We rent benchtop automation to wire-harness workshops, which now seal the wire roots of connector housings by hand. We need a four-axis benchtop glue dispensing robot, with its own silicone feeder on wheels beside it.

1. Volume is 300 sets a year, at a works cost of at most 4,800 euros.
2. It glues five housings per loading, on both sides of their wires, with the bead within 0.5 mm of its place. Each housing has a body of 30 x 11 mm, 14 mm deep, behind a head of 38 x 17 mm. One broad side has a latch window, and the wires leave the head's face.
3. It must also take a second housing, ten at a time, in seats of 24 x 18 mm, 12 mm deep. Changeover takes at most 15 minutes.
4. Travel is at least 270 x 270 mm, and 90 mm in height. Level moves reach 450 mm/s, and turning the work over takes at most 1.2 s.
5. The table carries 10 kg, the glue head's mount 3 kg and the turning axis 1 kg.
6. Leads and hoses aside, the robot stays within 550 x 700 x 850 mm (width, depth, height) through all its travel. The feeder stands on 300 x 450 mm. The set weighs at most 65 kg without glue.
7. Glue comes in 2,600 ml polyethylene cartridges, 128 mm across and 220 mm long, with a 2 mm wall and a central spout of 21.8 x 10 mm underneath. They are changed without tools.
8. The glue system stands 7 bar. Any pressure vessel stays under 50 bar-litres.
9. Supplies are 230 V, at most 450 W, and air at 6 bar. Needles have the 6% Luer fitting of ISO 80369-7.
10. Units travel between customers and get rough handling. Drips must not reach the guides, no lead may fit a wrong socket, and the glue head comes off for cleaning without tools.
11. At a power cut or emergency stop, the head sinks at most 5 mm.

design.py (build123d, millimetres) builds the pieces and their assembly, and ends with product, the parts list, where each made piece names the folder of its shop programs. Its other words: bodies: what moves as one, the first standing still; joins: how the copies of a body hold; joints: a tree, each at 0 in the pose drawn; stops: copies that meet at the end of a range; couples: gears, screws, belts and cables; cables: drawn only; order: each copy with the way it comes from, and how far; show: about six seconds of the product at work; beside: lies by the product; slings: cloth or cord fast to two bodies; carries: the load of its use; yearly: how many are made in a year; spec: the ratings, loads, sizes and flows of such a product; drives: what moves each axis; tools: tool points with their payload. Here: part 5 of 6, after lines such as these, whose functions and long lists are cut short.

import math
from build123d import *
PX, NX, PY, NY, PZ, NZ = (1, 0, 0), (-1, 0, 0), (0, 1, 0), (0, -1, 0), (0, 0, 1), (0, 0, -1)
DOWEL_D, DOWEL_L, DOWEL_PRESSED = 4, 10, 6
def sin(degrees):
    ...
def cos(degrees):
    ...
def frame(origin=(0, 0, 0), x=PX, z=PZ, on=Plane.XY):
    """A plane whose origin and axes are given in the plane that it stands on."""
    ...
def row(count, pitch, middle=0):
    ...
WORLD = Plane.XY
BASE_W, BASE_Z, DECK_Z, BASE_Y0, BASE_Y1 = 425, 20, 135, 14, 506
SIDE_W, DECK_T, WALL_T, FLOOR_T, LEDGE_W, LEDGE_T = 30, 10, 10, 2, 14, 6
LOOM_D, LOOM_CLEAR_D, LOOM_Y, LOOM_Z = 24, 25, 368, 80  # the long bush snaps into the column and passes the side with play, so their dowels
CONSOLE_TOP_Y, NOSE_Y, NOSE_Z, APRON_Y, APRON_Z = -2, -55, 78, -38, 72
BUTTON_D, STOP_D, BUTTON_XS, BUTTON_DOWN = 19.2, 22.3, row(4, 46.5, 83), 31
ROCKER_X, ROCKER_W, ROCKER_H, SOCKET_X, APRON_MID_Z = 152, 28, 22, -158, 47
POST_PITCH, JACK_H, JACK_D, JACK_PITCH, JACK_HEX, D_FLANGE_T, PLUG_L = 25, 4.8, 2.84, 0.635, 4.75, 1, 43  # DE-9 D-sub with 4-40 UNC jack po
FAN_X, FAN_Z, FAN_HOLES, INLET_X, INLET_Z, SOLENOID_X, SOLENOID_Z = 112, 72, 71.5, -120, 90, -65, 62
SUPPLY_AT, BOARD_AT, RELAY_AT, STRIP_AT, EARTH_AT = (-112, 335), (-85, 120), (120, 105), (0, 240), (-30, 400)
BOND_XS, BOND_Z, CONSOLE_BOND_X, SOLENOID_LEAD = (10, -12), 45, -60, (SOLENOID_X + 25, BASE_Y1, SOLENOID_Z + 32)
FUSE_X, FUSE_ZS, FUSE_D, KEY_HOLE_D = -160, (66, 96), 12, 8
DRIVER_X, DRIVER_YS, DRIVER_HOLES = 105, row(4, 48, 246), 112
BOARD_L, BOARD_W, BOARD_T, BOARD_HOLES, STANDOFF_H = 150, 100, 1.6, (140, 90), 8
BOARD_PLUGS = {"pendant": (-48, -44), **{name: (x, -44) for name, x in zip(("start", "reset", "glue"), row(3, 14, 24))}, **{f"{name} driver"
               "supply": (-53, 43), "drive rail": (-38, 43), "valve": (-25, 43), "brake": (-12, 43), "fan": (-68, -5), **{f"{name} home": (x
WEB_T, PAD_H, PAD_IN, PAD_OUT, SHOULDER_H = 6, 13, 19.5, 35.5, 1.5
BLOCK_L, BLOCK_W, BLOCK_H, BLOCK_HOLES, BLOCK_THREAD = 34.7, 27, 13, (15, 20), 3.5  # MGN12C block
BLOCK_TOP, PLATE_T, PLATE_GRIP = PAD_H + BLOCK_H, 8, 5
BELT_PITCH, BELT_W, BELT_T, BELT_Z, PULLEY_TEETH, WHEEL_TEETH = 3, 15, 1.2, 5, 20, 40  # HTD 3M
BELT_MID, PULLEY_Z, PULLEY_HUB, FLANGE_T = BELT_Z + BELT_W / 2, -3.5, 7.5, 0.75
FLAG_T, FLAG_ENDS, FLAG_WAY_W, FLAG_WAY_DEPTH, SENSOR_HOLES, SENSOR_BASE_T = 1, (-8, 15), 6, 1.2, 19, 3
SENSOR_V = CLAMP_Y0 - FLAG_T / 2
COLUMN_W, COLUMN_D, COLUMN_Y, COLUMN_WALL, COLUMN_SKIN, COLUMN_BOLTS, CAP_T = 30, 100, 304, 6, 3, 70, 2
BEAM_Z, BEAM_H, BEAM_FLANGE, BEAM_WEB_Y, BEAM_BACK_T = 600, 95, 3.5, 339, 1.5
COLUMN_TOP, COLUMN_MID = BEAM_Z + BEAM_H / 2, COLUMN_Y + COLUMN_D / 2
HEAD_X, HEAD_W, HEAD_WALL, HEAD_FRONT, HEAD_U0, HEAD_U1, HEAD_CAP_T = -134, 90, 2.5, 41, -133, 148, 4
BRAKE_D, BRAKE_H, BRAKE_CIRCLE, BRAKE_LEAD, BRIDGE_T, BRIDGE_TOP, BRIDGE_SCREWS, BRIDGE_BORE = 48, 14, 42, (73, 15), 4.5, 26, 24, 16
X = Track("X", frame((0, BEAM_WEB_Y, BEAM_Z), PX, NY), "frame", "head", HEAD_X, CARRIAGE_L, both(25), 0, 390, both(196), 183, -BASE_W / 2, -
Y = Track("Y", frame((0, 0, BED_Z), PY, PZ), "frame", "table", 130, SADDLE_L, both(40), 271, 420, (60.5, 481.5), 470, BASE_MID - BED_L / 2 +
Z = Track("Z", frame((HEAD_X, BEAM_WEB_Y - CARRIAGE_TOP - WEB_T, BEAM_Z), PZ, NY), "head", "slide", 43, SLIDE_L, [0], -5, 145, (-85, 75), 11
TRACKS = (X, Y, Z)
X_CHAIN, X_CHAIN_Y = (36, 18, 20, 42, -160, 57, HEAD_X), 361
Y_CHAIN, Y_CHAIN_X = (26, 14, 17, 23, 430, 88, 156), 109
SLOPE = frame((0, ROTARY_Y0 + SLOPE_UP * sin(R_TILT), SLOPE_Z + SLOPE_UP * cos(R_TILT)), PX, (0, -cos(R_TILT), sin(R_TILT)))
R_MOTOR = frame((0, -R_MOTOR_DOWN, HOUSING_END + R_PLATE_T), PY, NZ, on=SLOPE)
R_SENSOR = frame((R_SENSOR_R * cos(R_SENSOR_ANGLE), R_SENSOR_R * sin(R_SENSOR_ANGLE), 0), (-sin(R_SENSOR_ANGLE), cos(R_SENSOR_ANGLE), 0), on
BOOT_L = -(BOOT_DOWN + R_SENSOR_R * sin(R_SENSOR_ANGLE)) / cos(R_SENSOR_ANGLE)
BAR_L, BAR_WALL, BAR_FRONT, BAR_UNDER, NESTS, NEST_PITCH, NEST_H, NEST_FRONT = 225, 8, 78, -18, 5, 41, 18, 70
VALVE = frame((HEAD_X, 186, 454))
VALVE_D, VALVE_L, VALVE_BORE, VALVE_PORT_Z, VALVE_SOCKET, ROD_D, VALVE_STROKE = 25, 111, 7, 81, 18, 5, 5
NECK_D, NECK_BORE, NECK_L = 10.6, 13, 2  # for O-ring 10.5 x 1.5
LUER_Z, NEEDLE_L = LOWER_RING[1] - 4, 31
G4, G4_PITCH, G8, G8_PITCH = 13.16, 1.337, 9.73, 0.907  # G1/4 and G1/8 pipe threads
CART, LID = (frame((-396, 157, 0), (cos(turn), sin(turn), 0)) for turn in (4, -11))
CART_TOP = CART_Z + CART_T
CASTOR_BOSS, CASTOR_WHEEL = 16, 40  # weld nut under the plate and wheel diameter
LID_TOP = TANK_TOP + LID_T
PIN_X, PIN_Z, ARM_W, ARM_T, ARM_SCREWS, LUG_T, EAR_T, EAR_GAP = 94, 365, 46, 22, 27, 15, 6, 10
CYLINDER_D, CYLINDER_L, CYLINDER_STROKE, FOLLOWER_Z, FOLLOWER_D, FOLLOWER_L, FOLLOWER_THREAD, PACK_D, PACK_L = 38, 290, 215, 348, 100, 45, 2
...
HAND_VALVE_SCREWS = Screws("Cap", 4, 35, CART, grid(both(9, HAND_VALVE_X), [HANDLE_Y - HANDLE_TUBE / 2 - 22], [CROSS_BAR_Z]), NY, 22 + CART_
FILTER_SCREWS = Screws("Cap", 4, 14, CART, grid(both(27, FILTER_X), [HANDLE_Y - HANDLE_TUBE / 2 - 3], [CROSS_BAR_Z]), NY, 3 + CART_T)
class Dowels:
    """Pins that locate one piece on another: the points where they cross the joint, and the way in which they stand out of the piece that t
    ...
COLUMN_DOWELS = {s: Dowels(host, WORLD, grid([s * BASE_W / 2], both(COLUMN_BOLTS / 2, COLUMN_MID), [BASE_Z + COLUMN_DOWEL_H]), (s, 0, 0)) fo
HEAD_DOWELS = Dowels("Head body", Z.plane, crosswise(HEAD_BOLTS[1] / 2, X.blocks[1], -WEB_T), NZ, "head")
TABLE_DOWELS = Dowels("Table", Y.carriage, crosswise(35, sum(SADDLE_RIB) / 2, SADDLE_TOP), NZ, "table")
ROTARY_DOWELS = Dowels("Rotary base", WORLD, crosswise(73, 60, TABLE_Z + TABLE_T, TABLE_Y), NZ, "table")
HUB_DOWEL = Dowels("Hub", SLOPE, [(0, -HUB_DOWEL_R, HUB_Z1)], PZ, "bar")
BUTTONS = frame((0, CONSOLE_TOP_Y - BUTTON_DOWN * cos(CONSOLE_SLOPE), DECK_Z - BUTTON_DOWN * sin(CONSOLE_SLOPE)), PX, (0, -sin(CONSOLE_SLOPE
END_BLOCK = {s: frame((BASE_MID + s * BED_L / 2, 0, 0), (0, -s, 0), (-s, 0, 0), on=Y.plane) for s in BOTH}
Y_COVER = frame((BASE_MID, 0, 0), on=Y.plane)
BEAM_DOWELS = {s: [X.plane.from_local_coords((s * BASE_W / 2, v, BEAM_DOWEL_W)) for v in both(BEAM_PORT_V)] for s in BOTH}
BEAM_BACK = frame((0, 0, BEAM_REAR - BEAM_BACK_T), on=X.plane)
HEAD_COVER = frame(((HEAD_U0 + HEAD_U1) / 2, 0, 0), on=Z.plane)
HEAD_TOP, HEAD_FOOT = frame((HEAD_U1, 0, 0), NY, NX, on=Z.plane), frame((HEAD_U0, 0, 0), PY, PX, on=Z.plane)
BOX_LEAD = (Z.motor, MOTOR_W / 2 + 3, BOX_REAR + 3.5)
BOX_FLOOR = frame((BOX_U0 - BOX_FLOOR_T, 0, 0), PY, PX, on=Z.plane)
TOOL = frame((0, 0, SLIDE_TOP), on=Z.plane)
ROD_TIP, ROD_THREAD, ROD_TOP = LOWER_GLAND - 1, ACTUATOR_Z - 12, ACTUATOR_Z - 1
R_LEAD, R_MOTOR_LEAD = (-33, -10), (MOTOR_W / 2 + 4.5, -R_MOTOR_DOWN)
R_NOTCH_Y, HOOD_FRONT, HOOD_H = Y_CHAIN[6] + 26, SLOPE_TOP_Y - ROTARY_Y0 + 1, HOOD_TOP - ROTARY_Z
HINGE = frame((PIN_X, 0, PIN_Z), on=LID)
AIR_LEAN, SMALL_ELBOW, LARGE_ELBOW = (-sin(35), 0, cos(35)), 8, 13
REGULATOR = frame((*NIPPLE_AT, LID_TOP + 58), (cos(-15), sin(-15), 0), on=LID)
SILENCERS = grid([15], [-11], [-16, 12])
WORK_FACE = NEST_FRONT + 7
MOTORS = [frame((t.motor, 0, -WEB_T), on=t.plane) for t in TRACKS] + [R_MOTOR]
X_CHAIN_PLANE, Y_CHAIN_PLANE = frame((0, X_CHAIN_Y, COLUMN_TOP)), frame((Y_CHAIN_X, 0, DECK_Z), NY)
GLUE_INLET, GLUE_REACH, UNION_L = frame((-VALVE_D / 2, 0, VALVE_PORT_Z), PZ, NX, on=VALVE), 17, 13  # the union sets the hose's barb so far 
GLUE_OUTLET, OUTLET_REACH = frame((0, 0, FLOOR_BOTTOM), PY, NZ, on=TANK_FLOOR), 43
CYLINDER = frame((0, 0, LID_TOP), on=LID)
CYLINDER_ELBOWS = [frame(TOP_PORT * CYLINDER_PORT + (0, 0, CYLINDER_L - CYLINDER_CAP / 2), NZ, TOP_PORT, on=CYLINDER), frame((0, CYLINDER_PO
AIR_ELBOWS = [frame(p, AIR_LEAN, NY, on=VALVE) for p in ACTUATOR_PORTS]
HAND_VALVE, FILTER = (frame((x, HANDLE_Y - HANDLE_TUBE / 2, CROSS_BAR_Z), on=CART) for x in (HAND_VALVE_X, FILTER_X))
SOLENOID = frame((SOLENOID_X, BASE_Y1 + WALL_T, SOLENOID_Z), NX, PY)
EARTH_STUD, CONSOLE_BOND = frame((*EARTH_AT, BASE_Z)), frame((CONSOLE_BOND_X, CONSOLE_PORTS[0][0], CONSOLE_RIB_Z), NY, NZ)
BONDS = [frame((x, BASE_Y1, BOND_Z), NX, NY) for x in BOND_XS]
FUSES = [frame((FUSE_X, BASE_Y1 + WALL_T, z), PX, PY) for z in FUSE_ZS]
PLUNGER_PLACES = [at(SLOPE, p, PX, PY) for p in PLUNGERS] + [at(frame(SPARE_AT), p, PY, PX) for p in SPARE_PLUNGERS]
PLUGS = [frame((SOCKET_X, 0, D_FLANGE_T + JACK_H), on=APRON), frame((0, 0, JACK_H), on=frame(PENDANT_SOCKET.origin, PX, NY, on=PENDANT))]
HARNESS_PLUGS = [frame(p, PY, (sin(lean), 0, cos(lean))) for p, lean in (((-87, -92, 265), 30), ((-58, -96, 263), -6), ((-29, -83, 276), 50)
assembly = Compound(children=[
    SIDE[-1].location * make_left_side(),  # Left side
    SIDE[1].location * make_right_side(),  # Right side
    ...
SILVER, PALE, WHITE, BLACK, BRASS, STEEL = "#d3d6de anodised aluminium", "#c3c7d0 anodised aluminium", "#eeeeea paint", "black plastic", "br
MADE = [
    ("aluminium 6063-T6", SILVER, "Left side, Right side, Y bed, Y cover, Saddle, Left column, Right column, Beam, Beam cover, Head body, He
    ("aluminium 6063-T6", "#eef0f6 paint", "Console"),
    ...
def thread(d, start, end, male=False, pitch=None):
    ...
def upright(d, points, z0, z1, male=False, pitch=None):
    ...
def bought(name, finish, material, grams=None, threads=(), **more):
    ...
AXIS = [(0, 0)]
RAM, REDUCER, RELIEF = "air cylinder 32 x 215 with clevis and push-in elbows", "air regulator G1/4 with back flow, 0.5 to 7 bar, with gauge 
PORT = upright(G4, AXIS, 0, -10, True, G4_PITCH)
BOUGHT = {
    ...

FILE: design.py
    "Luer adapter": bought("Luer-lock adapter M5 with sealing washer", STEEL, "stainless steel 303", 4, upright(5, AXIS, 4, 10, True)),
    "Needle hub": bought("dispensing needle 18G, Luer lock", "#cfdcae plastic", "PP", 0.3),
    "Needle": bought("dispensing needle 18G, Luer lock", STEEL, "stainless steel 304", 0.1),
    "Connector": bought("connector housing of a wire harness", "white plastic", "PA6", 9, prop=True),

    "Harness plug": bought("plug at the end of a wire harness", "#d8281c plastic", "PA6", 0.5, prop=True),
    "Castor boss": bought("round weld nut M10 x 16, unplated", WHITE, "mild steel S235", 52, upright(10, AXIS, 0, CASTOR_BOSS)),
    "Castor": bought("swivel castor 40, stem M10 x 15", "zinc steel", "steel DC01", 95, upright(10, AXIS, 0, 15, True)),
    "Castor wheel": bought("swivel castor 40, stem M10 x 15", BLACK, "PA6", 24),
    "Hand valve": bought("hand lever valve 5/2, G1/8", "#dcdccb paint", "aluminium A380", 110, [thread(G8, p, (p[0] - 6, *p[1:]), pitch=G8_PITCH) for p in SILENCERS]),
    "Silencer": bought("flat sintered silencer G1/8", BRASS, "brass C360", 5, upright(G8, AXIS, 0, -4.5, True, G8_PITCH)),
    "Hand valve lever": bought("hand lever valve 5/2, G1/8", BLACK, "PA6", 25),
    "Air filter": bought("air filter G1/4 with two outlets", "#dcdccb paint", "aluminium A380", 190),
    "Eye bolt": bought("eye bolt DIN 444 LB M8 x 80, class 8.8", "zinc steel", "bolt steel 23MnB4", 42, upright(8, AXIS, 45, 80, True)),
    "Cylinder nose": bought(RAM, "#15181f paint", "aluminium A380", 65, upright(24, AXIS, 0, -20, True, 2)),
    "Cylinder tube": bought(RAM, "#b4b5bb paint", "aluminium 6063-T6", 230),
    "Cylinder clevis": bought(RAM, "#15181f paint", "aluminium A380", 70),
    "Cylinder rod": bought(RAM, "chrome", "steel C45", 340, upright(10, AXIS, FOLLOWER_Z + FOLLOWER_L - LID_TOP, FOLLOWER_Z + FOLLOWER_L - LID_TOP - 20, True, 1.25)),
    "Air elbow": bought(RAM, "white plastic", "PBT-GF30", 12),
    "Glue pack": bought("silicone cartridge 2600 ml, empty", "white plastic", "HDPE", 190, prop=True),
    "Relief valve": bought(RELIEF, BRASS, "brass C360", 25, PORT + upright(3, AXIS, 12, 35, True)),
    "Relief cap": bought(RELIEF, "#dc1a1a plastic", "PA6", 4, upright(3, AXIS, 12, 30)),
    "Vent cock": bought("sleeve vent valve G1/4", BRASS, "brass C360", 55, PORT),
    "Regulator nipple": bought(REDUCER, BRASS, "brass C360", 55, PORT),
    "Regulator": bought(REDUCER, "#dcdccb paint", "aluminium A380", 80, upright(G8, AXIS, 21, 13, pitch=G8_PITCH) + [thread(22, (12, 0, 0), (6, 0, 0), pitch=1)]),
    "Regulator knob": bought(REDUCER, BLACK, "acetal (POM)", 60, [thread(22, (12, 0, 0), (7, 0, 0), True, 1)]),
    "Gauge": bought(REDUCER, BLACK, "steel DC01", 45, upright(G8, AXIS, 21, 15, True, G8_PITCH)),
    "Gauge bezel": bought(REDUCER, "chrome", "steel DC01", 10),
    **{name: {"bought": size} for name, size in {
        "Idler bearing inner": "BEARING 695", "Idler bearing outer": "BEARING 695", "Spindle bearing inner": "BEARING 6001", "Spindle bearing outer": "BEARING 6001", "Idler pin": "ISO2338 5x24", "Beam dowel": "ISO2338 4x12", "Dowel": "ISO2338 4x10",
        "Washer M4": "ISO7089 M4", "Nut M3": "ISO4032 M3", "Nut M4": "ISO4032 M4", "Thin nut M4": "ISO4035 M4", "Lock nut M8": "ISO7040 M8",
        "Outlet seal": "ORING 10.5x1.5", "Spout seal": "ORING 21x3", "Nose seal": "ORING 26x3", "Lid seal": "ORING 146x3"}.items()},
    **{s.piece: {"bought": f"{STANDARD[s.kind]} M{s.d}x{s.length}", "finish": "zinc steel"} for s in Screws.sets},
}
PIECES = {name: {"folder": name.lower().replace(" ", "_"), "material": material, "finish": finish} for material, finish, names in MADE for name in names.split(", ")} | BOUGHT
PIECES[HOOD_LOCK_SETS[0].piece]["finish"] = "blackened steel"
PIECES["Valve body"]["threads"] = upright(12, AXIS, NECK_L, VALVE_SOCKET - 2, pitch=1)
PIECES["Valve outlet"]["threads"] = upright(12, AXIS, NECK_L, VALVE_SOCKET - 3, True, 1)
PIECES["Valve rod"]["threads"] = upright(4, AXIS, ROD_THREAD, ROD_TOP, True)


def n(*names):
    """Copies by name: "Idler" is Idler-1, ("Buffer", 3, 4) is Buffer-3 and Buffer-4."""
    return [copy for name in names for copy in ([f"{name}-1"] if isinstance(name, str) else [f"{name[0]}-{k}" for k in name[1:]])]


def spot(plane, point=(0, 0, 0)):
    return [round(v, 3) for v in plane.from_local_coords(point)]


def toward(plane, way):
    return [round(v, 6) for v in plane.from_local_coords(way) - plane.origin]


STEPPERS = {"X": n("Stepper motor", "Stepper rotor"), "Y": n(("Stepper motor", 2), ("Stepper rotor", 2)), "Z": n("Long-shaft motor", "Long-shaft rotor"), "R": n(("Stepper motor", 3), ("Stepper rotor", 3))}
SPARE_PLUNGER_KS = range(NESTS + 1, len(PLUNGER_PLACES) + 1)
for k, t in enumerate(TRACKS):
    t.bed, t.saddle = (("Beam", "X carriage"), ("Y bed", "Saddle"), ("Head body", "Z slide"))[k]
    t.k, t.pair, t.four = k + 1, (2 * k + 1, 2 * k + 2), range(4 * k + 1, 4 * k + 5)
    t.block_copies = n(("Ball block", *range(4 * k + 1, 4 * k + 1 + 2 * len(t.blocks))))
    t.riders = t.block_copies + n(("Belt clamp", t.k), ("Belt jaw", t.k), ("Home flag", t.k))
    t.fixtures = STEPPERS[t.name][:1] + n((f"{t.name} rail", 1, 2), ("Stop pin", *t.four), ("Buffer", *t.four), ("Idler fork", t.k), ("Idler bearing inner", *t.pair), ("Idler spacer", t.k), ("Idler shim", *t.pair), ("Idler pin", t.k), ("Washer M4", t.k), f"{t.name} belt", ("Home switch", t.k))

BODIES = {
    "frame": n("Y bed"),
    "head": X.riders + Z.fixtures + n("X carriage", "X chain bracket", "X chain end", ("Nut M3", 1, 2), "Head body", "Head cover", "Head top", "Head foot", "Motor box", "Box grommet", "Motor box floor", "Brake bridge", "Brake", "Web grommet"),
    "slide": Z.riders + n("Z slide", "Tool plate", "Valve holder", ("Thumb screw", 1, 2), "Valve body", "Valve flange", ("Valve post", 1, 2, 3, 4), "Valve outlet", ("Rod seal", 1, 2), ("Seal washer", 1, 2, 3), "Outlet seal", "Luer adapter", "Valve cylinder",
                          ("Small air elbow", 1, 2), "Inlet elbow", "Hose union", "Hose clip", "Needle hub", "Needle"),
    "valve rod": n("Valve rod", "Valve piston", "Thin nut M4"),
    "table": Y.riders + n("Saddle", "Table", "Y chain bracket", "Y chain end", ("Nut M3", 3, 4), ("Lead bush", 1, 2), "Rotary base", "Left cheek", "Right cheek", "Rotary front", "Slope plate", "Spindle housing", "R motor plate", ("Nut M4", 1, 2, 3, 4), ("Spindle bearing outer", 1, 2),
                          "Wave washer", ("Stepper motor", 3), "R belt", "R home switch", "Hood", ("Hood side", 1, 2), "Notch grommet", ("Harness plug", 1, 2, 3, 4, 5)),
    "bar": n("Spindle", ("Spindle bearing inner", 1, 2), "Spindle pulley", "Hub", "R flag", "Nest bar", "Nest strip", ("Plunger", 1, 2, 3, 4, 5), ("Plunger ball", 1, 2, 3, 4, 5), ("Connector", 1, 2, 3, 4, 5)),
    **{f"{name} motor": STEPPERS[name][1:] + n(("Motor pulley", k + 1), *["Brake disc"] * (name == "Z")) for k, name in enumerate("XYZR")},
    **{f"{t.name} idler": n(("Idler", t.k), ("Idler bearing outer", *t.pair)) for t in TRACKS},
    "swing bolt": n("Eye bolt"),
    "tee": n("Tee stem", "Tee bar"),
    "lid": n("Lid", "Lid seal", "Nose seal", "Hinge arm", ("Lock nut M8", 2), "Lid catch", "Cylinder nose", "Cylinder tube", "Cylinder clevis", ("Air elbow", 1, 2), "Relief valve", "Relief cap", "Vent cock", "Regulator nipple", "Regulator", "Regulator knob", "Gauge", "Gauge bezel"),
    "follower": n("Cylinder rod", "Follower"),
}
for fasteners in Screws.sets + Dowels.sets:
    if fasteners.body != "frame":
        BODIES[fasteners.body] += fasteners.names


def join(how, first, *others):
    return [[n(first)[0], other, how] for other in n(*others)]


JOINS = [
    *(j for t in TRACKS for j in join("press", ("Idler", t.k), ("Idler bearing outer", *t.pair)) + join("press", ("Idler pin", t.k), ("Idler fork", t.k))),
    *(j for t in TRACKS for k in t.four for j in join("press", ("Stop pin", k), t.bed, ("Buffer", k))),
    *([f"{s.host}-1", name, "press"] for s in Dowels.sets for name in s.names),
    *join("press", "Beam", ("Beam dowel", 1, 2, 3, 4)), *join("press", "Spindle", ("Spindle bearing inner", 1, 2)),
    *join("snap", "Left column", "Long loom bush", "Short loom bush"), *join("snap", "Beam", "Beam bush"), *join("snap", "Right deck", "Deck bush"), *join("snap", "R motor plate", ("Lead bush", 1, 2)),
    *join("press", "Rear wall", "Rear grommet"), *join("press", "Motor box", "Box grommet"), *join("press", "Head body", "Web grommet"),
    *join("press", "Lid", "Lid seal"),  # stretched on the groove's inner wall
    *join("snap", "Mains switch", "Floor"), *join("rests", "Pendant back", "Left deck"),
    *join("press", "Pendant plug", "Pendant socket"), *join("press", ("Pendant plug", 2), "Pendant case"),
    *join("press", "Needle hub", "Luer adapter"),  # wedged on the cone, and locked by half a turn of its lugs in the collar
    *join("clamp", "Hose clip", "Hose union"), *join("clamp", ("Hose clip", 2), "Outlet elbow"), *join("press", "Gauge bezel", "Gauge"),
    *join("rests", "Glue pack", "Tank floor"), *(j for k in range(NESTS) for j in join("rests", ("Connector", k + 1), "Nest strip")),  # a connector is also caught by its plunger
    *join("weld", "Hood", ("Hood side", 1, 2)),  # TIG corner seams
    # MAG fillet welds; the tank's floor seam, of 4 mm throat, is laid inside the tube's foot and tested at 11 bar
    *join("weld", "Tank tube", "Tank floor", "Cart plate", "Hinge lug", ("Tank ear", 1, 2)), *join("weld", "Tee stem", "Tee bar"), *join("weld", "Valve rest", ("Handle post", 2)), *join("weld", "Cart plate", ("Castor boss", 1, 2, 3, 4)),
    *(j for k in (1, 2) for j in join("weld", ("Handle post", k), "Cart plate", "Handle bar", "Cross bar")),
]


def hinge(name, on, moves, plane, way=PZ, point=(0, 0, 0), **more):
    return {"name": name, "type": "hinge", "on": on, "moves": moves, "at": spot(plane, point), "axis": toward(plane, way), **more}


def slide(name, on, moves, plane, way, travel, **more):
    return {"name": name, "type": "slide", "on": on, "moves": moves, "at": spot(plane), "axis": toward(plane, way), "range": [round(v, 2) for v in travel], **more}


TEE_LOOSE, TEE_OFF, BOLT_OUT, BOLT_DOWN, LID_OPEN = 1800, 7200, 60, 163, 90
JOINTS = [
    *(slide(t.name, t.on, t.moves, frame((0, 0, BLOCK_TOP), on=t.carriage), PX, t.range) for t in TRACKS),
    hinge("R", "table", "bar", SLOPE, range=[-180, 180]),
    *(hinge(f"{t.name} motor", t.on, f"{t.name} motor", t.plane, point=(t.motor, 0, 0)) for t in TRACKS),
    *(hinge(f"{t.name} idler", t.on, f"{t.name} idler", t.fork, point=(0, 0, BELT_MID)) for t in TRACKS),
    hinge("R motor", "table", "R motor", R_MOTOR),
    slide("valve", "slide", "valve rod", VALVE, NZ, (0, VALVE_STROKE)),
    hinge("swing bolt", "frame", "swing bolt", LID, NY, (-PIN_X, 0, PIN_Z), range=[0, BOLT_DOWN], after={"tee": TEE_LOOSE}, holds_by="hand"),
    {"name": "tee", "type": "screw", "on": "swing bolt", "moves": "tee", "at": spot(LID, (-PIN_X, 0, LID_TOP)), "axis": list(PZ), "pitch": PITCH[8], "range": [0, TEE_OFF], "comes_out": True},
    hinge("lid", "frame", "lid", HINGE, PY, range=[0, LID_OPEN], after={"tee": TEE_LOOSE, "swing bolt": BOLT_OUT}, holds_by="hand"),
    slide("follower", "lid", "follower", CYLINDER, NZ, (0, CYLINDER_STROKE), holds_by=n("Cylinder rod", "Cylinder tube")),  # air from the hand valve moves and holds it
]
STOPS = [
    *({"joint": t.name, "at": round(t.range[e], 2), "between": n(t.saddle, ("Buffer", t.four[2 * e + 1]))} for t in TRACKS for e in (0, 1)),
    *({"joint": "valve", "at": v, "between": n("Valve piston", "Valve cylinder")} for v in (0, VALVE_STROKE)),
    {"joint": "follower", "at": 0, "between": n("Cylinder rod", "Cylinder clevis")}, {"joint": "follower", "at": CYLINDER_STROKE, "between": n("Cylinder rod", "Cylinder nose")},
    {"joint": "lid", "at": 0, "between": n("Lid", "Tank tube")}, {"joint": "lid", "at": LID_OPEN, "between": n("Hinge arm", "Hinge lug")},
]
COUPLES = [
    *({"follows": f"{t.name} motor", "drive": t.name, "ratio": -360 / (PULLEY_TEETH * BELT_PITCH), "between": n(("Motor pulley", t.k), ("Belt jaw", t.k)), "belt": f"{t.name} belt-1"} for t in TRACKS),
    *({"follows": f"{t.name} idler", "drive": f"{t.name} motor", "ratio": 1, "between": n(("Idler", t.k), ("Motor pulley", t.k)), "belt": f"{t.name} belt-1"} for t in TRACKS),
    {"follows": "R motor", "drive": "R", "between": n(("Motor pulley", 4), "Spindle pulley"), "belt": "R belt-1"},
]
# A motor gives 0.7 N m at 500 rpm and holds 1.26 N m; on a pulley of 9.55 mm pitch radius that is 73 and 131 N. The Z brake holds 0.6 N m, or 63 N, against the 40 N of slide and rated load.
# The controller holds the Z axis to 100 mm/s on its way down; 320 mm/s is for its way up.
# The valve's 20 mm piston still pulls 130 N when the air falls to 5 bar.
DRIVES = [
    *({"joint": t.name, "by": STEPPERS[t.name], "rated": 73, "peak": 131, "speed": 320 if t is Z else 500, "brake": t is Z} for t in TRACKS),
    {"joint": "R", "by": STEPPERS["R"], "rated": 1.4, "peak": 2.5, "speed": 360, "brake": False},
    {"joint": "valve", "by": n("Valve cylinder", "Valve piston"), "rated": 110, "peak": 130, "speed": 100},
]


# ---------------------------------------------------------------- order of assembly
def put(names, way=PZ, travel=60, plane=WORLD):
    return {"put": names, "from": toward(plane, way), "travel": travel}


def drive(*sets):
    """Screws, each set after its washers."""
    return [{"put": names, "from": [round(v, 6) for v in s.way], "travel": s.length + min(s.sunk, 35) + 3} for s in sets for names in (s.washers, s.names) if names]


def dowelled(pins_of):
    """A piece with its dowels pressed in on the bench."""
    return [{"put": n(pins_of.host)}, put(pins_of.names, pins_of.way, DOWEL_L)]


def group(name, steps, way=PZ, travel=60, plane=WORLD):
    return [{"group": name, "steps": steps}, put([f"@{name}"], way, travel, plane)]


def motor_steps(k, screw):
    plane = MOTORS[k - 1]
    return group(f"motor {k}", [{"put": STEPPERS["XYZR"[k - 1]]}, put(n(("Motor pulley", k)), PZ, 50, plane), *drive(screw)], NZ, 50, plane)


def bench_steps(t):
    """What goes into a track's bare extrusion: the stop pins, under a press, their buffers, and the home switch."""
    return [put(n(("Stop pin", *t.four)), PZ, 40, t.plane), put(n(("Buffer", *t.four)), PZ, 40, t.plane), put(n(("Home switch", t.k)), NZ, 20, t.plane), *drive(t.sensor_screws)]


def track_steps(t):
    """The belt's two ends are laid in the jaw's grooves; the clamp goes down over both, and all its screws are driven from above."""
    p, (a, b) = t.plane, t.pair
    wheel = [{"put": n(("Idler", t.k))}, put(n(("Idler bearing inner", a), ("Idler bearing outer", a)), NZ, 10, p), put(n(("Idler spacer", t.k)), PZ, 20, p), put(n(("Idler bearing inner", b), ("Idler bearing outer", b)), PZ, 10, p)]
    fork = [{"put": n(("Idler fork", t.k))}, *group(f"{t.name} idler", wheel, PX, 25, p), put(n(("Idler shim", a, b)), PX, 20, p), put(n(("Idler pin", t.k)), PZ, 30, p)]
    clamp = [{"put": n(("Belt clamp", t.k))}, put(n(("Home flag", t.k)), NY, 10, p), *drive(t.flag_screws)]
    half, rails = len(t.blocks), t.rail_screws
    hidden = [name for name, place in zip(rails.names, rails.places) if any(abs(t.carriage.to_local_coords(place.position).X - u) < BLOCK_L / 2 + 3 for u in t.blocks)]
    aside = {name: toward(p, (sum(t.range) / 2, 0, 0)) for name in t.block_copies}
    return [*motor_steps(t.k, t.pulley_screw), *drive(t.motor_screws),
            *(put([f"{t.name} rail-{k + 1}", *t.block_copies[k * half:(k + 1) * half]], PZ, 50, p) for k in (0, 1)),
            put([name for name in rails.names if name not in hidden], PZ, 15, p), put(hidden, PZ, 15, p) | {"aside": aside},
            *group(f"{t.name} fork", fork, PZ, 50, p), put(n(("Washer M4", t.k)), NZ, 10, p), *drive(t.lock_screw), {"put": n(f"{t.name} belt"), "in_place": "threaded"},
            put(n(("Belt jaw", t.k)), PZ, 50, p), *group(f"{t.name} clamp", clamp, PZ, 50, p), *drive(t.jaw_screws), put(n(t.saddle), PZ, 40, p), *drive(t.block_screws, t.clamp_screws)]


CONSOLE_STEPS = [{"put": n("Console")}, put(n(("Push button", 1, 2, 3)), PZ, 40, BUTTONS), put(n("Stop button", "Stop button head"), PZ, 45, BUTTONS), put(n(("Button nut", 1, 2, 3), "Stop button nut"), NZ, 36, BUTTONS),
                 put(n(("Toothed washer", 4)), NZ, 10), put(n(("Earth lug", 5)), NZ, 10), *drive(CONSOLE_BOND_SCREW)]
TRAY_STEPS = [{"put": n("Floor")}, put(n("Power supply", ("Stepper driver", 1, 2, 3, 4), "Stop relay", "Terminal strip", ("Standoff", 1, 2, 3, 4))), *drive(SUPPLY_SCREWS, DRIVER_SCREWS, RELAY_SCREWS, STRIP_SCREWS, STANDOFF_SCREWS, EARTH_SCREW),
              put(n("Toothed washer")), put(n("Earth lug")), put(n(("Nut M3", 5, 6, 7, 8), ("Nut M4", *range(9, 18)))), put(n(("Earth lug", 2))), put(n(("Nut M4", 18))),
              put(n("Mains switch", "Mains rocker"), NY, 30), put(n("Pendant socket"), NY, 20), put(n(("Jack post", 1, 2)), NY, 15), put(n(("Jack nut", 1, 2)), PY, 15), put(n("Motion board")), *drive(BOARD_SCREWS)]
REAR_STEPS = [{"put": n("Rear wall")}, put(n("Fan", ("Toothed washer", 2, 3)), NY, 20), put(n(("Earth lug", 3, 4)), NY, 20), put(n("Mains inlet", "Solenoid valve", "Rear grommet", ("Fuse holder", 1, 2)), PY, 50),
              put(n(("Fuse holder nut", 1, 2)), NY, 30), *drive(FAN_SCREWS, INLET_SCREWS, SOLENOID_SCREWS, BOND_SCREWS)]
VALVE_STEPS = [{"put": n("Valve body")}, put(n("Inlet elbow"), NX, 15), put(n("Hose union"), PZ, 20), put(n("Hose clip"), PZ, 20), put(n(("Seal washer", 3)), PZ, 10), put(n(("Rod seal", 2)), PZ, 10), put(n("Valve flange"), PZ, 20), *drive(VALVE_FLANGE_SCREWS),
               *group("outlet", [{"put": n("Valve outlet")}, put(n("Outlet seal"), PZ, 20), put(n("Seal washer"), PZ, 10), put(n("Rod seal"), PZ, 10), put(n(("Seal washer", 2)), PZ, 10), put(n("Luer adapter"), NZ, 10)], NZ, 25),
               put(n("Valve rod"), PZ, 120), put(n("Thin nut M4"), PZ, 15), put(n(("Valve post", 1, 2, 3, 4)), PZ, 30),
               put(n("Valve cylinder", "Valve piston", ("Small air elbow", 1, 2)), PZ, 20), *drive(ACTUATOR_SCREWS)]
SPINDLE_STEPS = [{"put": n("Spindle")}, put(n("Spindle bearing inner", "Spindle bearing outer"), PZ, 65, SLOPE), put(n(("Spindle bearing inner", 2), ("Spindle bearing outer", 2)), NZ, 50, SLOPE)]
R_DRIVE_STEPS = [{"put": n("Spindle housing")}, *group("spindle", SPINDLE_STEPS, PZ, 130, SLOPE), put(n("Wave washer"), PZ, 60, SLOPE), put(n("Slope plate"), PZ, 60, SLOPE), *drive(HOUSING_SCREWS),
                 *group("R motor plate", [{"put": n("R motor plate")}, put(n(("Lead bush", 1, 2)), NZ, 10, SLOPE), *motor_steps(4, R_PULLEY_SCREW), *drive(R_MOTOR_SCREWS), put(n(("Nut M4", 1, 2, 3, 4)), NZ, 15, SLOPE)], NZ, 110, SLOPE),
                 put(n("Spindle pulley"), NZ, 30, SLOPE), *drive(WHEEL_SCREW), {"put": n("R belt"), "in_place": "wound"},  # the endless belt goes on together with the pulley
                 put(n("Left cheek"), NX, 20), put(n("Right cheek"), PX, 20), *drive(*SLOPE_SCREW_SETS, *R_PLATE_SCREW_SETS), *group("rotary base", dowelled(ROTARY_DOWELS), NZ, 20), put(n("Rotary front"), NY, 20), *drive(CHEEK_SCREWS, FRONT_SCREWS),
                 *group("hood", [{"put": n("Hood")}, put(n("Hood side"), NX, 10), put(n(("Hood side", 2)), PX, 10), put(n("Notch grommet"), NZ, 20)], PZ, 150), *drive(*HOOD_SCREW_SETS, *HOOD_LOCK_SETS), put(n("R home switch"), PZ, 20, SLOPE), *drive(R_SENSOR_SCREWS)]
BAR_STEPS = [*group("hub", [*dowelled(HUB_DOWEL), put(n("R flag"), NZ, 30, SLOPE), *drive(R_FLAG_SCREWS)], PZ, 55, SLOPE), *drive(HUB_SCREW),
             put(n("Nest bar"), PZ, 20, SLOPE), *drive(BAR_SCREWS), put(n("Nest strip"), PZ, 40, SLOPE), *drive(NEST_SCREWS)]
LID_STEPS = [{"put": n("Lid")}, put(n("Lid seal"), NZ, 10), put(n("Nose seal"), PZ, 10), put(n("Hinge arm"), PX, 20, LID), put(n("Lid catch"), NX, 20, LID), *drive(ARM_SCREW_SET, CATCH_SCREWS, ARM_SET_SCREWS),
             put(n("Regulator nipple", "Regulator", "Regulator knob", "Gauge", "Gauge bezel"), PZ, 20), put(n("Relief valve", "Relief cap"), PZ, 20), put(n("Vent cock"), PZ, 12),
             put(n("Cylinder nose", "Cylinder tube", "Cylinder clevis", "Cylinder rod", ("Air elbow", 1, 2)), PZ, 200), put(n("Follower"), NZ, 30)]
TANK_STEPS = [{"put": n("Tank tube")}, put(n("Tank floor"), NZ, 75), put(n("Hinge lug"), PX, 20, LID), put(n(("Tank ear", 1, 2)), NX, 20, LID)]
SPARE_STEPS = [{"put": n("Spare bar")}, *(put(n(("Plunger", k), ("Plunger ball", k)), NX, 12) for k in SPARE_PLUNGER_KS)]
FEEDER_STEPS = [{"put": n("Cart plate")}, put(n(("Castor boss", 1, 2, 3, 4)), NZ, 10), put(n(("Handle post", 1, 2))), put(n("Handle bar")), put(n("Cross bar"), PY, 30, CART), put(n("Valve rest"), NY, 20, CART),
                *group("tank", TANK_STEPS), put(n("Outlet elbow"), NZ, 45), put(n(("Hose clip", 2)), PY, 20, CART), *(put(n(("Castor", k), ("Castor wheel", k)), NZ, 20) for k in (1, 2, 3, 4)),
                put(n("Hand valve", "Hand valve lever"), NY, 20, CART), put(n("Air filter"), NY, 20, CART), *drive(HAND_VALVE_SCREWS, FILTER_SCREWS), put(n(("Nut M4", 5, 6, 7, 8)), PY, 15, CART), put(n(("Silencer", 1, 2)), PX, 10, CART),
                put(n("Spout seal"), PZ, 320), put(n("Glue pack"), PZ, 320), *group("lid", LID_STEPS, PZ, 100), *drive(HINGE_BOLT), put(n("Eye bolt"), NX, 30, LID), *drive(SWING_BOLT), put(n(("Lock nut M8", 1, 2)), PY, 20, LID),
                *group("tee", [{"put": n("Tee stem")}, put(n("Tee bar"), PZ, 15)], PZ, 30)]
ORDER = [
    {"put": n("Y bed")}, *bench_steps(Y), *track_steps(Y), put(n(("End block", 1, 2))), *drive(END_BLOCK_SCREWS, Y.tension_screw), put(n("Y cover")),
    put(n("Y cap"), NY, 10), put(n(("Y cap", 2)), PY, 10), *drive(*Y_CAP_SCREW_SETS),
    put(n("Left deck"), NX, 30), put(n("Right deck"), PX, 30), put(n("Deck bush"), PZ, 15), *drive(BED_SCREWS), *group("left side", dowelled(COLUMN_DOWELS[-1]), NX, 30), *group("right side", dowelled(COLUMN_DOWELS[1]), PX, 30), *drive(LEDGE_SCREWS),
    put(n(("Slot nut", 1, 2, 5, 6)), PY, 200), put(n(("Slot nut", 3, 4, 7, 8)), PY, 130),
    put(n("Front wall"), NY, 20), *drive(FRONT_WALL_SCREWS), *group("rear wall", REAR_STEPS, PY, 50), *drive(REAR_WALL_SCREWS),
    *group("console", CONSOLE_STEPS, NY, 40), put(n("Console end"), NX, 20), put(n(("Console end", 2)), PX, 20), *drive(*CONSOLE_SCREWS),
    put(n("Left column"), NX, 20), put(n("Right column"), PX, 20), *drive(*COLUMN_BOLT_SETS), put(n("Long loom bush"), PX, 40),
    *group("tray", TRAY_STEPS, NZ, 100), *drive(FLOOR_SCREWS), put(n(("Foot", 1, 2, 3, 4)), NZ, 20),

    *group("beam", [{"put": n("Beam")}, put(n("Beam bush"), PZ, 10), *bench_steps(X), *track_steps(X)], PZ, 110), put(n(("Beam dowel", 1, 2)), NX, 40), put(n(("Beam dowel", 3, 4)), PX, 40), *drive(*BEAM_SCREW_SETS, X.tension_screw),
    put(n("Short loom bush"), PX, 10), put(n("Beam cover"), NY, 40), put(n("Beam back"), PY, 20), put(n(("Column cap", 1, 2))), *drive(BEAM_COVER_SCREW_SET, BEAM_BACK_SCREWS, COLUMN_CAP_SCREWS),
    *group("head body", [*dowelled(HEAD_DOWELS), *bench_steps(Z), put(n("Web grommet"), PY, 10)], NY, 30), *drive(HEAD_SCREWS), *track_steps(Z),
    put(n("Brake bridge"), NY, 40), *drive(BRIDGE_SCREW_SET), put(n("Brake", "Brake disc"), NY, 20), *drive(BRAKE_SCREWS), put(n("Head foot"), NZ, 20), *drive(HEAD_FOOT_SCREWS, Z.tension_screw),
    *group("motor box", [{"put": n("Motor box")}, put(n("Box grommet"), PY, 10), put(n("Motor box floor"), NZ, 10), *drive(BOX_FLOOR_SCREWS), put(n("X chain bracket"), PY, 10), *drive(X_BRACKET_SCREWS)], PY, 70),
    put(n("Head top"), PZ, 20), *drive(HEAD_TOP_SCREWS), put(n("Head cover"), NY, 20), *drive(HEAD_COVER_SCREW_SET),
    put(n("X chain", "X chain end"), PY, 60), *drive(X_CHAIN_SCREWS, X_CHAIN_END_SCREWS), put(n(("Nut M3", 1, 2)), NZ, 15),
    put(n("Tool plate"), NY, 20), *drive(TOOL_SCREWS), put(n("Valve holder"), NY, 20), *drive(HOLDER_SCREWS), *group("valve", VALVE_STEPS, PZ, 90), put(n(("Thumb screw", 1, 2)), NY, 15), put(n("Needle hub", "Needle"), NZ, 15),
    *group("table", dowelled(TABLE_DOWELS)), *drive(TABLE_SCREWS), *group("rotary unit", R_DRIVE_STEPS, PZ, 30), *drive(ROTARY_SCREWS), *BAR_STEPS,
    put(n("Y chain", "Y chain end"), PX, 40), put(n("Y chain bracket"), PZ, 20), *drive(Y_CHAIN_SCREWS, Y_BRACKET_SCREWS, Y_CHAIN_END_SCREWS), put(n(("Nut M3", 3, 4)), NZ, 15),
    put(n("Pendant back", "Pendant case", "Pendant screen", "Pendant keys", "Pendant side keys")), put(n(("Jack post", 3, 4)), NY, 15), *(put(n(("Pendant plug", k), ("Plug screw", 2 * k - 1, 2 * k)), NY, 15) for k in (1, 2)),
    put(n(("Connector", 1, 2, 3, 4, 5), ("Harness plug", 1, 2, 3, 4, 5)), PZ, 30, SLOPE),
    *(put(n(("Plunger", k + 1), ("Plunger ball", k + 1)), NY, 12, SLOPE) for k in range(NESTS)),  # they are set against sample connectors; later ones click in and out past their sprung balls
    *group("spare bar", SPARE_STEPS), *group("feeder", FEEDER_STEPS, NX, 100),
]


# ---------------------------------------------------------------- cables and hoses
def cable(d, finish, *runs, bend=None):
    """Each run is a body and the corners of the way on it, which are rounded; from one run to the next the cable hangs free."""
    marks = []
    for body, *corners in runs:
        corners = [Vector(p) for p in corners]
        ways = [(b - a).normalized() for a, b in zip(corners, corners[1:])]
        marks.append((body, corners[0], ways[0]))
        for p, before, after in zip(corners[1:], ways, ways[1:]):
            reach = (bend or 3.2 * d) * math.tan(math.radians(before.get_angle(after) / 2))
            marks += [(body, p - before * reach, before), (body, p + after * reach, after)]
        marks.append((body, corners[-1], ways[-1]))
    kept = [mark for k, mark in enumerate(marks) if k == 0 or (mark[1] - marks[k - 1][1]).length > 0.3]
    return {"d": d, "finish": finish, "through": [[body, [round(v, 2) for v in p], [round(v, 3) for v in way]] for body, p, way in kept]}


def on(plane, *points):
    return [spot(plane, p) for p in points]


def board_plug(name, z):
    """From a height down to one of the board's plugs."""
    x, y = (a + b for a, b in zip(BOARD_AT, BOARD_PLUGS[name]))
    return [(x, y, z), (x, y, BASE_Z + STANDOFF_H + BOARD_T)]


def supply_terminal(k, out=14):
    """Outward from a screw of the supply: L, N, PE, three of 0 V, three of 24 V."""
    x, y = row(9, 9.5, SUPPLY_AT[0])[k], SUPPLY_AT[1] - 95
    return [(x, y, BASE_Z + 17), (x, y - 13 - out, BASE_Z + 17)]


def strip_terminal(k, side, z):
    """Down to a way of the strip: three bridged for the drive rail, three for 0 V."""
    x, y = STRIP_AT[0] + 5 * side, row(6, 11, STRIP_AT[1])[k]
    return [(x, y, z), (x, y, BASE_Z + 11)]


def relay_tab(k, z):
    """Down to a tab of the relay: two of the contact, two of the coil."""
    x = row(4, 8, RELAY_AT[0])[k]
    return [(x, RELAY_AT[1], z), (x, RELAY_AT[1], BASE_Z + 38)]


def motor_terminal(k):
    """From a driver up to the lane above the drivers."""
    x, y = DRIVER_X + 38 - 6 * k, DRIVER_YS[k] - 9
    return [(x, y, DRIVER_TOP), (x, y, LANE_Z)]


def button_tail(k, length, shift=0):
    return on(BUTTONS, (BUTTON_XS[k] + shift, 0, -length), (BUTTON_XS[k] + shift, 0, -length - 14))


def fuse_tab(k, side):
    """Inward from a tab of a fuse holder: the first guards the logic and the stop circuit, the second the valve and the brake."""
    return on(FUSES[k], (3 * side, 0, -35), (3 * side, 0, -60))


def up_the_column(shift, over=0):
    x, y, z = -(BASE_W + COLUMN_W) / 2 - 3 + over, LOOM_Y + shift, LOOM_Z - 2 + over
    return [(-150, y, z), (x, y, z), (x, y, BEAM_Z + 2 - over)]


def through_x_chain(shift):
    y, low, high = X_CHAIN_Y + shift, COLUMN_TOP + X_CHAIN[1] / 2, X_CHAIN_TOP - X_CHAIN[1] / 2
    return [(X_CHAIN[4] - 17, y, BEAM_Z + 2), (X_CHAIN[4] - 17, y, low), *chain_bend(X_CHAIN_PLANE, X_CHAIN, X_CHAIN[5], shift), (X_CHAIN[5] - 30, y, high)]


def chain_bend(plane, chain, at, shift):
    height, radius = chain[1], chain[3]
    return on(plane, *((at + radius / cos(15) * cos(a), shift, height / 2 + radius + radius / cos(15) * sin(a)) for a in range(-75, 76, 30)))


def through_y_chain(shift):
    x, y = Y_CHAIN_X + shift, Y_CHAIN[4] + 14
    return [(x, y, 95), (x, y, DECK_Z + Y_CHAIN[1] / 2), *chain_bend(Y_CHAIN_PLANE, Y_CHAIN, -Y_CHAIN[5], shift), (x, Y_CHAIN[5] + 10, Y_RUN_Z)]


def elbow_mouth(plane, size, out):
    return on(plane, (1.8 * size, 0, 1.1 * size), (1.8 * size + out, 0, 1.1 * size))


RED, BLUE, BROWN, GREY, DARK, EARTH, CLEAR = (f"{colour} rubber" for colour in ("#c8201a", "#1f4fb8", "#6b4226", "#77797d", "black", "#8fb320", "#e3e8e6"))
DRIVER_TOP, LANE_Z, INLET_Y, ROCKER_Y = BASE_Z + 76, 112.2, BASE_Y1 + WALL_T - 42, APRON_Y + 20
X_RUN_Z, Y_RUN_Z, SENSOR_BACK = X_CHAIN_TOP - X_CHAIN[1] / 2, Y_CHAIN_TOP - Y_CHAIN[1] / 2, -WEB_T - SENSOR_BASE_T
LEAD_V, MOTOR_CABLE, PLUG_WIRE = BOX_LEAD[1], 4.6, 1.6
VH_PITCH = 3.96  # JST VH, the board's supply plug

# Rails
#   230 V, 2 A: inlet with fuse T4A and filter -> two-pole rocker -> supply, cores of 0.75 mm2; earth goes from the inlet to the supply and to its own stud on the floor, and from there to the rear wall.
#     The console has its own earth lead from the rear wall; serrated washers under the screws bond walls, sides, decks, bed and console ends through their anodising.
#   24 V logic, 0.7 A: supply (14.6 A) -> 1.5 mm2 -> fuse 1 (T2A) -> 0.33 mm2 to the stop circuit and to the motion board, which feeds the fan and makes 5 V, 0.5 A for its controller, the pendant, the home switches and the drivers' inputs.
#   24 V drives, 9 A at the peak: supply -> stop relay (30 A) -> terminal strip, cores of 2.5 mm2; from there 1.5 mm2 to each driver (4.2 A).
#   24 V valve and brake, 0.4 A: terminal strip -> 1.5 mm2 -> fuse 2 (T2A) -> 0.33 mm2 to the board's drive rail plug (JST VH, 10 A).
# Plugs on the board, one kind for each pin-out: supply VH 2, drive rail VH 3, valve XH 2, brake Micro-Fit 2, fan KK 2, buttons PH 3, home switches XH 4, drivers XH 5, pendant XH 6.
#   These last four kinds have one way more than they use. Among like leads it lies at another place for each: there the board's socket lacks its post, and the plug is closed with a keying pin.
#   At the drivers, the signals' plugs have 3.81 pitch, and those of supply and motor 5.08; their coding keys are set differently for each driver.
# Loads
#   X motor, 2.8 A: driver 1, through the left column and the beam.     Y motor, 2.8 A: driver 2, inside the base.
#   Z motor, 2.8 A: driver 3, through the left column and the X chain.  R motor, 2.8 A: driver 4, through the deck and the Y chain.
#     Their cables are high-flex 4 x 0.34 mm2 (4 A, 4.6 across, for bends of 5 diameters); the crimped contacts are pushed into the plugs after threading.
#   Each driver takes step, direction and enable from its plug on the board. There are no encoders.
#   Z brake, 7 W: the board's second MOSFET output, fed from the drive rail, 2 cores through the left column and the X chain; it is released only while the Z driver holds.
#     The board measures that rail and switches the coil off under 22 V, before the driver lets go at 20 V; a 24 V suppressor across the coil lets the brake close fast.
#   Home switches X, Y, Z, R: 3 cores each to the board's home inputs, beside their motors' cables.
#   Start, reset and glue buttons: 2 cores each to the board. Pendant: RS-232 and 5 V through the DE-9 socket. Fan, 2 W: the board's fan plug.
#   Solenoid valve, 3 W: the board's first MOSFET output, fed from the drive rail.
#   Stop button: in series with the relay's coil, so it cuts the drivers, the valve and the brake's coil; the board sees the drive rail fall and asks for a reset.
# Leads are tied to the first and the last link of their chain and roll with it; beyond its bend they are drawn as hanging free
CABLES = [
    *(cable(2.6, colour, ("frame", (INLET_X + 7 * s, INLET_Y, INLET_Z), (INLET_X + 7 * s, 45 + 2 * s, INLET_Z), (ROCKER_X + 5 * s, 45 + 2 * s, 70), (ROCKER_X + 5 * s, 15, APRON_MID_Z + 5), (ROCKER_X + 5 * s, ROCKER_Y, APRON_MID_Z + 5)))
      for s, colour in ((-1, BROWN), (1, BLUE))),
    *(cable(2.6, colour, ("frame", *supply_terminal(k, 20 + 4 * k), (-172 + 4 * k, 190 - 4 * k, 37), (-172 + 4 * k, 48 + 4 * k, 37), (ROCKER_X - 5 + 10 * k, 48 + 4 * k, APRON_MID_Z - 5), (ROCKER_X - 5 + 10 * k, ROCKER_Y, APRON_MID_Z - 5)))
      for k, colour in enumerate((BROWN, BLUE))),
    cable(2.6, EARTH, ("frame", (INLET_X - 2, INLET_Y, INLET_Z + 7), (INLET_X - 2, 455, INLET_Z + 7), (EARTH_AT[0] - 15, 450, 40), *on(EARTH_STUD, (0, 30, 3.5), (0, 14, 3.5)))),
    cable(2.6, EARTH, ("frame", *on(EARTH_STUD, (14, 0, 7.7), (40, 0, 7.7)), (BOND_XS[0], 470, 24), *on(BONDS[0], (0, 23, 3.5), (0, 14, 3.5)))),
    cable(2.6, EARTH, ("frame", *on(BONDS[1], (0, 14, 3.5), (0, 23, 3.5)), (BOND_XS[1], 470, 24), (-42, 440, 24), (-42, 330, 45), (-42, 210, 98), (-110, 40, 104), (-110, -4, 112), *on(CONSOLE_BOND, (0, 28, 3.5), (0, 14, 3.5)))),
    cable(2.6, EARTH, ("frame", *supply_terminal(2), (SUPPLY_AT[0] - 19, 213, 60), (INLET_X + 2, 430, 60), (INLET_X + 2, 455, INLET_Z + 7), (INLET_X + 2, INLET_Y, INLET_Z + 7))),
    cable(3.4, RED, ("frame", *supply_terminal(8, 25), (20, 150, 37), (80, 130, 78), *relay_tab(0, 78))),
    cable(3.4, RED, ("frame", *relay_tab(1, 84)[::-1], (30, 140, 84), *strip_terminal(0, -1, 60))),
    cable(3.4, BLUE, ("frame", *supply_terminal(5), (SUPPLY_AT[0] + 9.5, 213, 66), *strip_terminal(5, -1, 66))),
    cable(2.8, RED, ("frame", *supply_terminal(7), (SUPPLY_AT[0] + 28.5, 213, 58), (FUSE_X + 3, 420, 58), *fuse_tab(0, 1)[::-1])),
    cable(PLUG_WIRE, RED, ("frame", *fuse_tab(0, -1), (FUSE_X - 3, 200, 62), *[(x - VH_PITCH / 2, y, z) for x, y, z in board_plug("supply", 62)])),
    cable(PLUG_WIRE, BLUE, ("frame", *supply_terminal(3, 30), *[(x + VH_PITCH / 2, y, z) for x, y, z in board_plug("supply", 58)])),
    cable(2.8, RED, ("frame", *strip_terminal(1, -1, 56)[::-1], (-60, 300, 100), (FUSE_X + 3, 420, 100), *fuse_tab(1, 1)[::-1])),
    cable(PLUG_WIRE, RED, ("frame", *fuse_tab(1, -1), (FUSE_X - 3, 220, FUSE_ZS[1]), *board_plug("drive rail", 70))),
    cable(2, RED, ("frame", *fuse_tab(0, -1), (FUSE_X - 6, 200, 68), (FUSE_X - 6, 62, 68), (30, 60, 55), (BUTTON_XS[2] - 4, 25, 70), *button_tail(2, 38, -4)[::-1])),
    cable(2, RED, ("frame", *button_tail(2, 38, 4), *relay_tab(2, 76))),
    cable(2, BLUE, ("frame", *relay_tab(3, 92)[::-1], (30, 148, 92), *strip_terminal(3, -1, 66))),
    *(cable(2.8, colour, ("frame", (DRIVER_X + 10 + 5 * s, y - 6 - 3 * s, DRIVER_TOP), (DRIVER_X + 10 + 5 * s, y - 6 - 3 * s, 109 + 3 * s), (35, y - 6 - 3 * s, 109 + 3 * s), *strip_terminal(3 * s + min(k, 2), 1, 70)))
      for k, y in enumerate(DRIVER_YS) for s, colour in enumerate((RED, BLUE))),
    *(cable(3.5, GREY, ("frame", (DRIVER_X - 30, y - 12, DRIVER_TOP), (DRIVER_X - 30, y - 12, 108), (22, y - 12, 108), *board_plug(f"{name} driver", 72 - 6 * k))) for k, (name, y) in enumerate(zip("XYZR", DRIVER_YS))),
    *(cable(3, GREY, ("frame", *button_tail(k, 30), (BUTTON_XS[k], 42, 64), *board_plug(name, 60 + 3 * k))) for k, name in ((0, "start"), (1, "reset"), (3, "glue"))),
    cable(3.5, GREY, ("frame", (SOCKET_X, APRON_Y + 10, APRON_MID_Z), (SOCKET_X, 20, APRON_MID_Z), *board_plug("pendant", 56))),
    cable(3, DARK, ("frame", (FAN_X - 37, BASE_Y1 - 25, FAN_Z - 25), (FAN_X - 37, 380, 26), (-35, 350, 26), (-35, 225, 26), (-45, 190, 52), *board_plug("fan", 52))),
    cable(3, DARK, ("frame", *((x, y, SOLENOID_LEAD[2]) for x, y in ((SOLENOID_X + 9, 528), (SOLENOID_LEAD[0], 528), (SOLENOID_LEAD[0], 430))), *board_plug("valve", 75))),

    cable(MOTOR_CABLE, DARK, ("frame", *motor_terminal(0), (DRIVER_X + 38, LOOM_Y - 1.5, LANE_Z), (40, LOOM_Y - 1.5, 100), *up_the_column(-1.5), (-190, LOOM_Y - 1.5, BEAM_Z + 2), (-140, 378, BEAM_Z + 2),
                    *on(X.plane, (110, LEAD_V, -WEB_T - 45), (X.motor - 8, LEAD_V, -WEB_T - 45)))),
    cable(MOTOR_CABLE, DARK, ("frame", *motor_terminal(1), (DRIVER_X + 32, 400, LANE_Z), (-LEAD_V, 400, 70), *on(MOTORS[1], (-8, LEAD_V, -45)))),
    cable(MOTOR_CABLE, DARK, ("frame", *motor_terminal(2), (DRIVER_X + 26, LOOM_Y - 7, LANE_Z), (40, LOOM_Y - 7, 100), *up_the_column(-7), *through_x_chain(2)),
          ("head", (HEAD_X + 20, X_CHAIN_Y + 2, X_RUN_Z), (HEAD_X - 24, X_CHAIN_Y + 2, X_RUN_Z), *on(Z.plane, (Z.motor + 4, LEAD_V, -78), (Z.motor, LEAD_V, -68), (Z.motor, LEAD_V, -WEB_T - 50)))),
    cable(MOTOR_CABLE, DARK, ("frame", *motor_terminal(3), (DRIVER_X + 20, 335, LANE_Z), (Y_CHAIN_X - 2, 400, 95), *through_y_chain(-2)),
          ("table", (Y_CHAIN_X - 2, Y_CHAIN[6] - 17, Y_RUN_Z - 2), (Y_CHAIN_X - 2, R_NOTCH_Y - 2, Y_RUN_Z - 2), (R_MOTOR_LEAD[0], R_NOTCH_Y - 2, Y_RUN_Z - 1), *on(SLOPE, (*R_MOTOR_LEAD, -125), (*R_MOTOR_LEAD, -50)))),
    cable(3, GREY, ("frame", *board_plug("X home", 70)[::-1], (-78, LOOM_Y + 7, 70), *up_the_column(7), *on(X.plane, (X.sensor, SENSOR_V, BEAM_WEB_Y - LOOM_Y - 7), (X.sensor, SENSOR_V, SENSOR_BACK)))),
    cable(3, GREY, ("frame", *board_plug("Y home", 84)[::-1], *on(Y.plane, (Y.sensor, SENSOR_V, -37), (Y.sensor, SENSOR_V, SENSOR_BACK)))),
    cable(3, GREY, ("frame", *board_plug("Z home", 74)[::-1], (-50, LOOM_Y + 3, 74), *up_the_column(3), (-200, LOOM_Y + 3, BEAM_Z + 2), *through_x_chain(6)),
          ("head", (HEAD_X + 20, X_CHAIN_Y + 6, X_RUN_Z), (HEAD_X - 12, X_CHAIN_Y + 6, X_RUN_Z), (HEAD_X - 12, 355, 672), (HEAD_X - 5, 310, 672), *on(Z.plane, (Z.sensor, SENSOR_V, -20), (Z.sensor, SENSOR_V, SENSOR_BACK)))),
    cable(3, DARK, ("frame", *board_plug("brake", 88)[::-1], (-97, LOOM_Y - 2, 88), *up_the_column(-2, 5), (-200, LOOM_Y - 3, BEAM_Z - 2), *through_x_chain(-2)),
          ("head", (HEAD_X + 20, X_CHAIN_Y - 2, X_RUN_Z), (HEAD_X - 16, X_CHAIN_Y - 2, X_RUN_Z), (HEAD_X - 16, 352, BEAM_Z + BRAKE_LEAD[0]),
           *on(Z.plane, (*BRAKE_LEAD, -18), (*BRAKE_LEAD, 8), (86, BRAKE_LEAD[1], BRIDGE_TOP + 5), (Z.motor - 18.7, BRAKE_LEAD[1], BRIDGE_TOP + 5)))),

    cable(3, GREY, ("frame", *board_plug("R home", 82)[::-1], (-36, 420, 82), (Y_CHAIN_X + 3, 420, 82), *through_y_chain(3)),
          ("table", (Y_CHAIN_X + 3, Y_CHAIN[6] - 17, Y_RUN_Z - 2), (Y_CHAIN_X + 3, R_NOTCH_Y + 3, Y_RUN_Z - 2), (R_LEAD[0], R_NOTCH_Y + 3, Y_RUN_Z + 3), *on(SLOPE, (*R_LEAD, -115), (*R_LEAD, -60), (R_LEAD[0], -26, -30)), *on(R_SENSOR, (BOOT_L, 0, -18), (BOOT_L, 0, -1)))),
    cable(5.5, "#e8801a rubber", ("frame", *on(PLUGS[1], (0, 0, PLUG_L), (0, 0, 70)), (-152, -165, 3), (-120, -290, 3), (-195, -290, 3), (-165, -160, 3), *on(PLUGS[0], (0, 0, 59), (0, 0, PLUG_L))), bend=26),

    # Air at 6 bar comes to the filter and goes on to the solenoid valve of the dispensing valve and to the hand valve. With the lever at work, the hand valve feeds the regulator, and that the tank and the top of the cylinder;
    # thrown over, it shuts them off, vents them through its silencer and draws the follower up.
    cable(8, CLEAR, ("frame", *on(CART, (-26, -297, 4), (-56, -220, 4), (-78, -162, CART_TOP + 6), (-100, -20, CART_TOP + 5), (-95, 90, 130)), *on(FILTER, (0, -95, 0), (0, -51, 0))), bend=40),
    cable(6, CLEAR, ("frame", *on(FILTER, (12.5, -23, 22), (12.5, -23, 55)), *on(HAND_VALVE, (-85, -30, 55), (-60, -30, -70), (0, -11, -70), (0, -11, -34)))),
    cable(6, CLEAR, ("frame", *on(FILTER, (-12.5, -23, 22), (-12.5, -23, 65)), *on(CART, (-20, 270, 260), (110, 290, 3)), (-200, 560, 3), (0, 580, 3), (0, 525, 44), *on(SOLENOID, (-24, -18, 9)))),
    cable(6, CLEAR, ("frame", *on(HAND_VALVE, (-25, -11, 12), (-50, -11, 12), (-50, -40, 90))), ("lid", *on(CYLINDER, (115, 90, -30), (85, 30, 8), (36, 2, 8), (22, -40, 8), (22, -40, 58)), *on(REGULATOR, (0, -26, 0)))),
    cable(6, CLEAR, ("lid", *on(REGULATOR, (0, 26, 0), (0, 48, 0), (0, 44, 55)), *elbow_mouth(CYLINDER_ELBOWS[0], LARGE_ELBOW, 70)[::-1])),
    cable(6, CLEAR, ("frame", *on(HAND_VALVE, (-25, -11, -16), (-62, -11, -16), (-62, -40, 130))), ("lid", *on(CYLINDER, (-10, 135, -20), (-35, 100, 15)), *elbow_mouth(CYLINDER_ELBOWS[1], LARGE_ELBOW, 25)[::-1])),
    *(cable(4, CLEAR, ("frame", *on(SOLENOID, (0, y, 28), (0, y, 46 + 6 * k)), (-262, 545, 60 + 20 * k), (-290 - 5 * k, 415, 560), (-290 - 5 * k, 415, 700)), ("slide", (HEAD_X - 36 - 6 * k, 160, 800), *elbow_mouth(AIR_ELBOWS[1 - k], SMALL_ELBOW, 25 + 20 * k)[::-1]))
      for k, y in enumerate((10, -18))),
    # The glue hose arches from the tank's outlet to the valve.
    cable(13, CLEAR, ("frame", *on(GLUE_OUTLET, (33, 0, OUTLET_REACH), (310, 0, OUTLET_REACH)), *on(CART, (20, 290, 700))), ("slide", *on(GLUE_INLET, (300, 0, GLUE_REACH + 12), (60, 0, GLUE_REACH), (33 + UNION_L, 0, GLUE_REACH))), bend=60),
    # The wires of the five harnesses.
    *(cable(1.6, colour, ("bar", *on(SLOPE, (x + v, 0, WORK_FACE - 1.5), (x + v, 0, WORK_FACE + 3))), ("table", *on(plug, (0.7 * v, 0, 8), (0.7 * v, 0, 0))))
      for x, plug in zip(row(NESTS, NEST_PITCH), HARNESS_PLUGS) for v, colour in zip(row(4, 3), ("#e3c21c rubber", DARK, RED, BLUE))),
]

NEEDLE_TIP, WIRE_ROOT, BEAD_L = VALVE.from_local_coords((0, 0, LUER_Z - NEEDLE_L)), SLOPE.from_local_coords((0, 2.5, WORK_FACE + 2)), 12
WORK_Y, WORK_Z, NEST_XS = round(NEEDLE_TIP.Y - WIRE_ROOT.Y, 1), round(WIRE_ROOT.Z - NEEDLE_TIP.Z, 1), row(NESTS, NEST_PITCH, -HEAD_X)
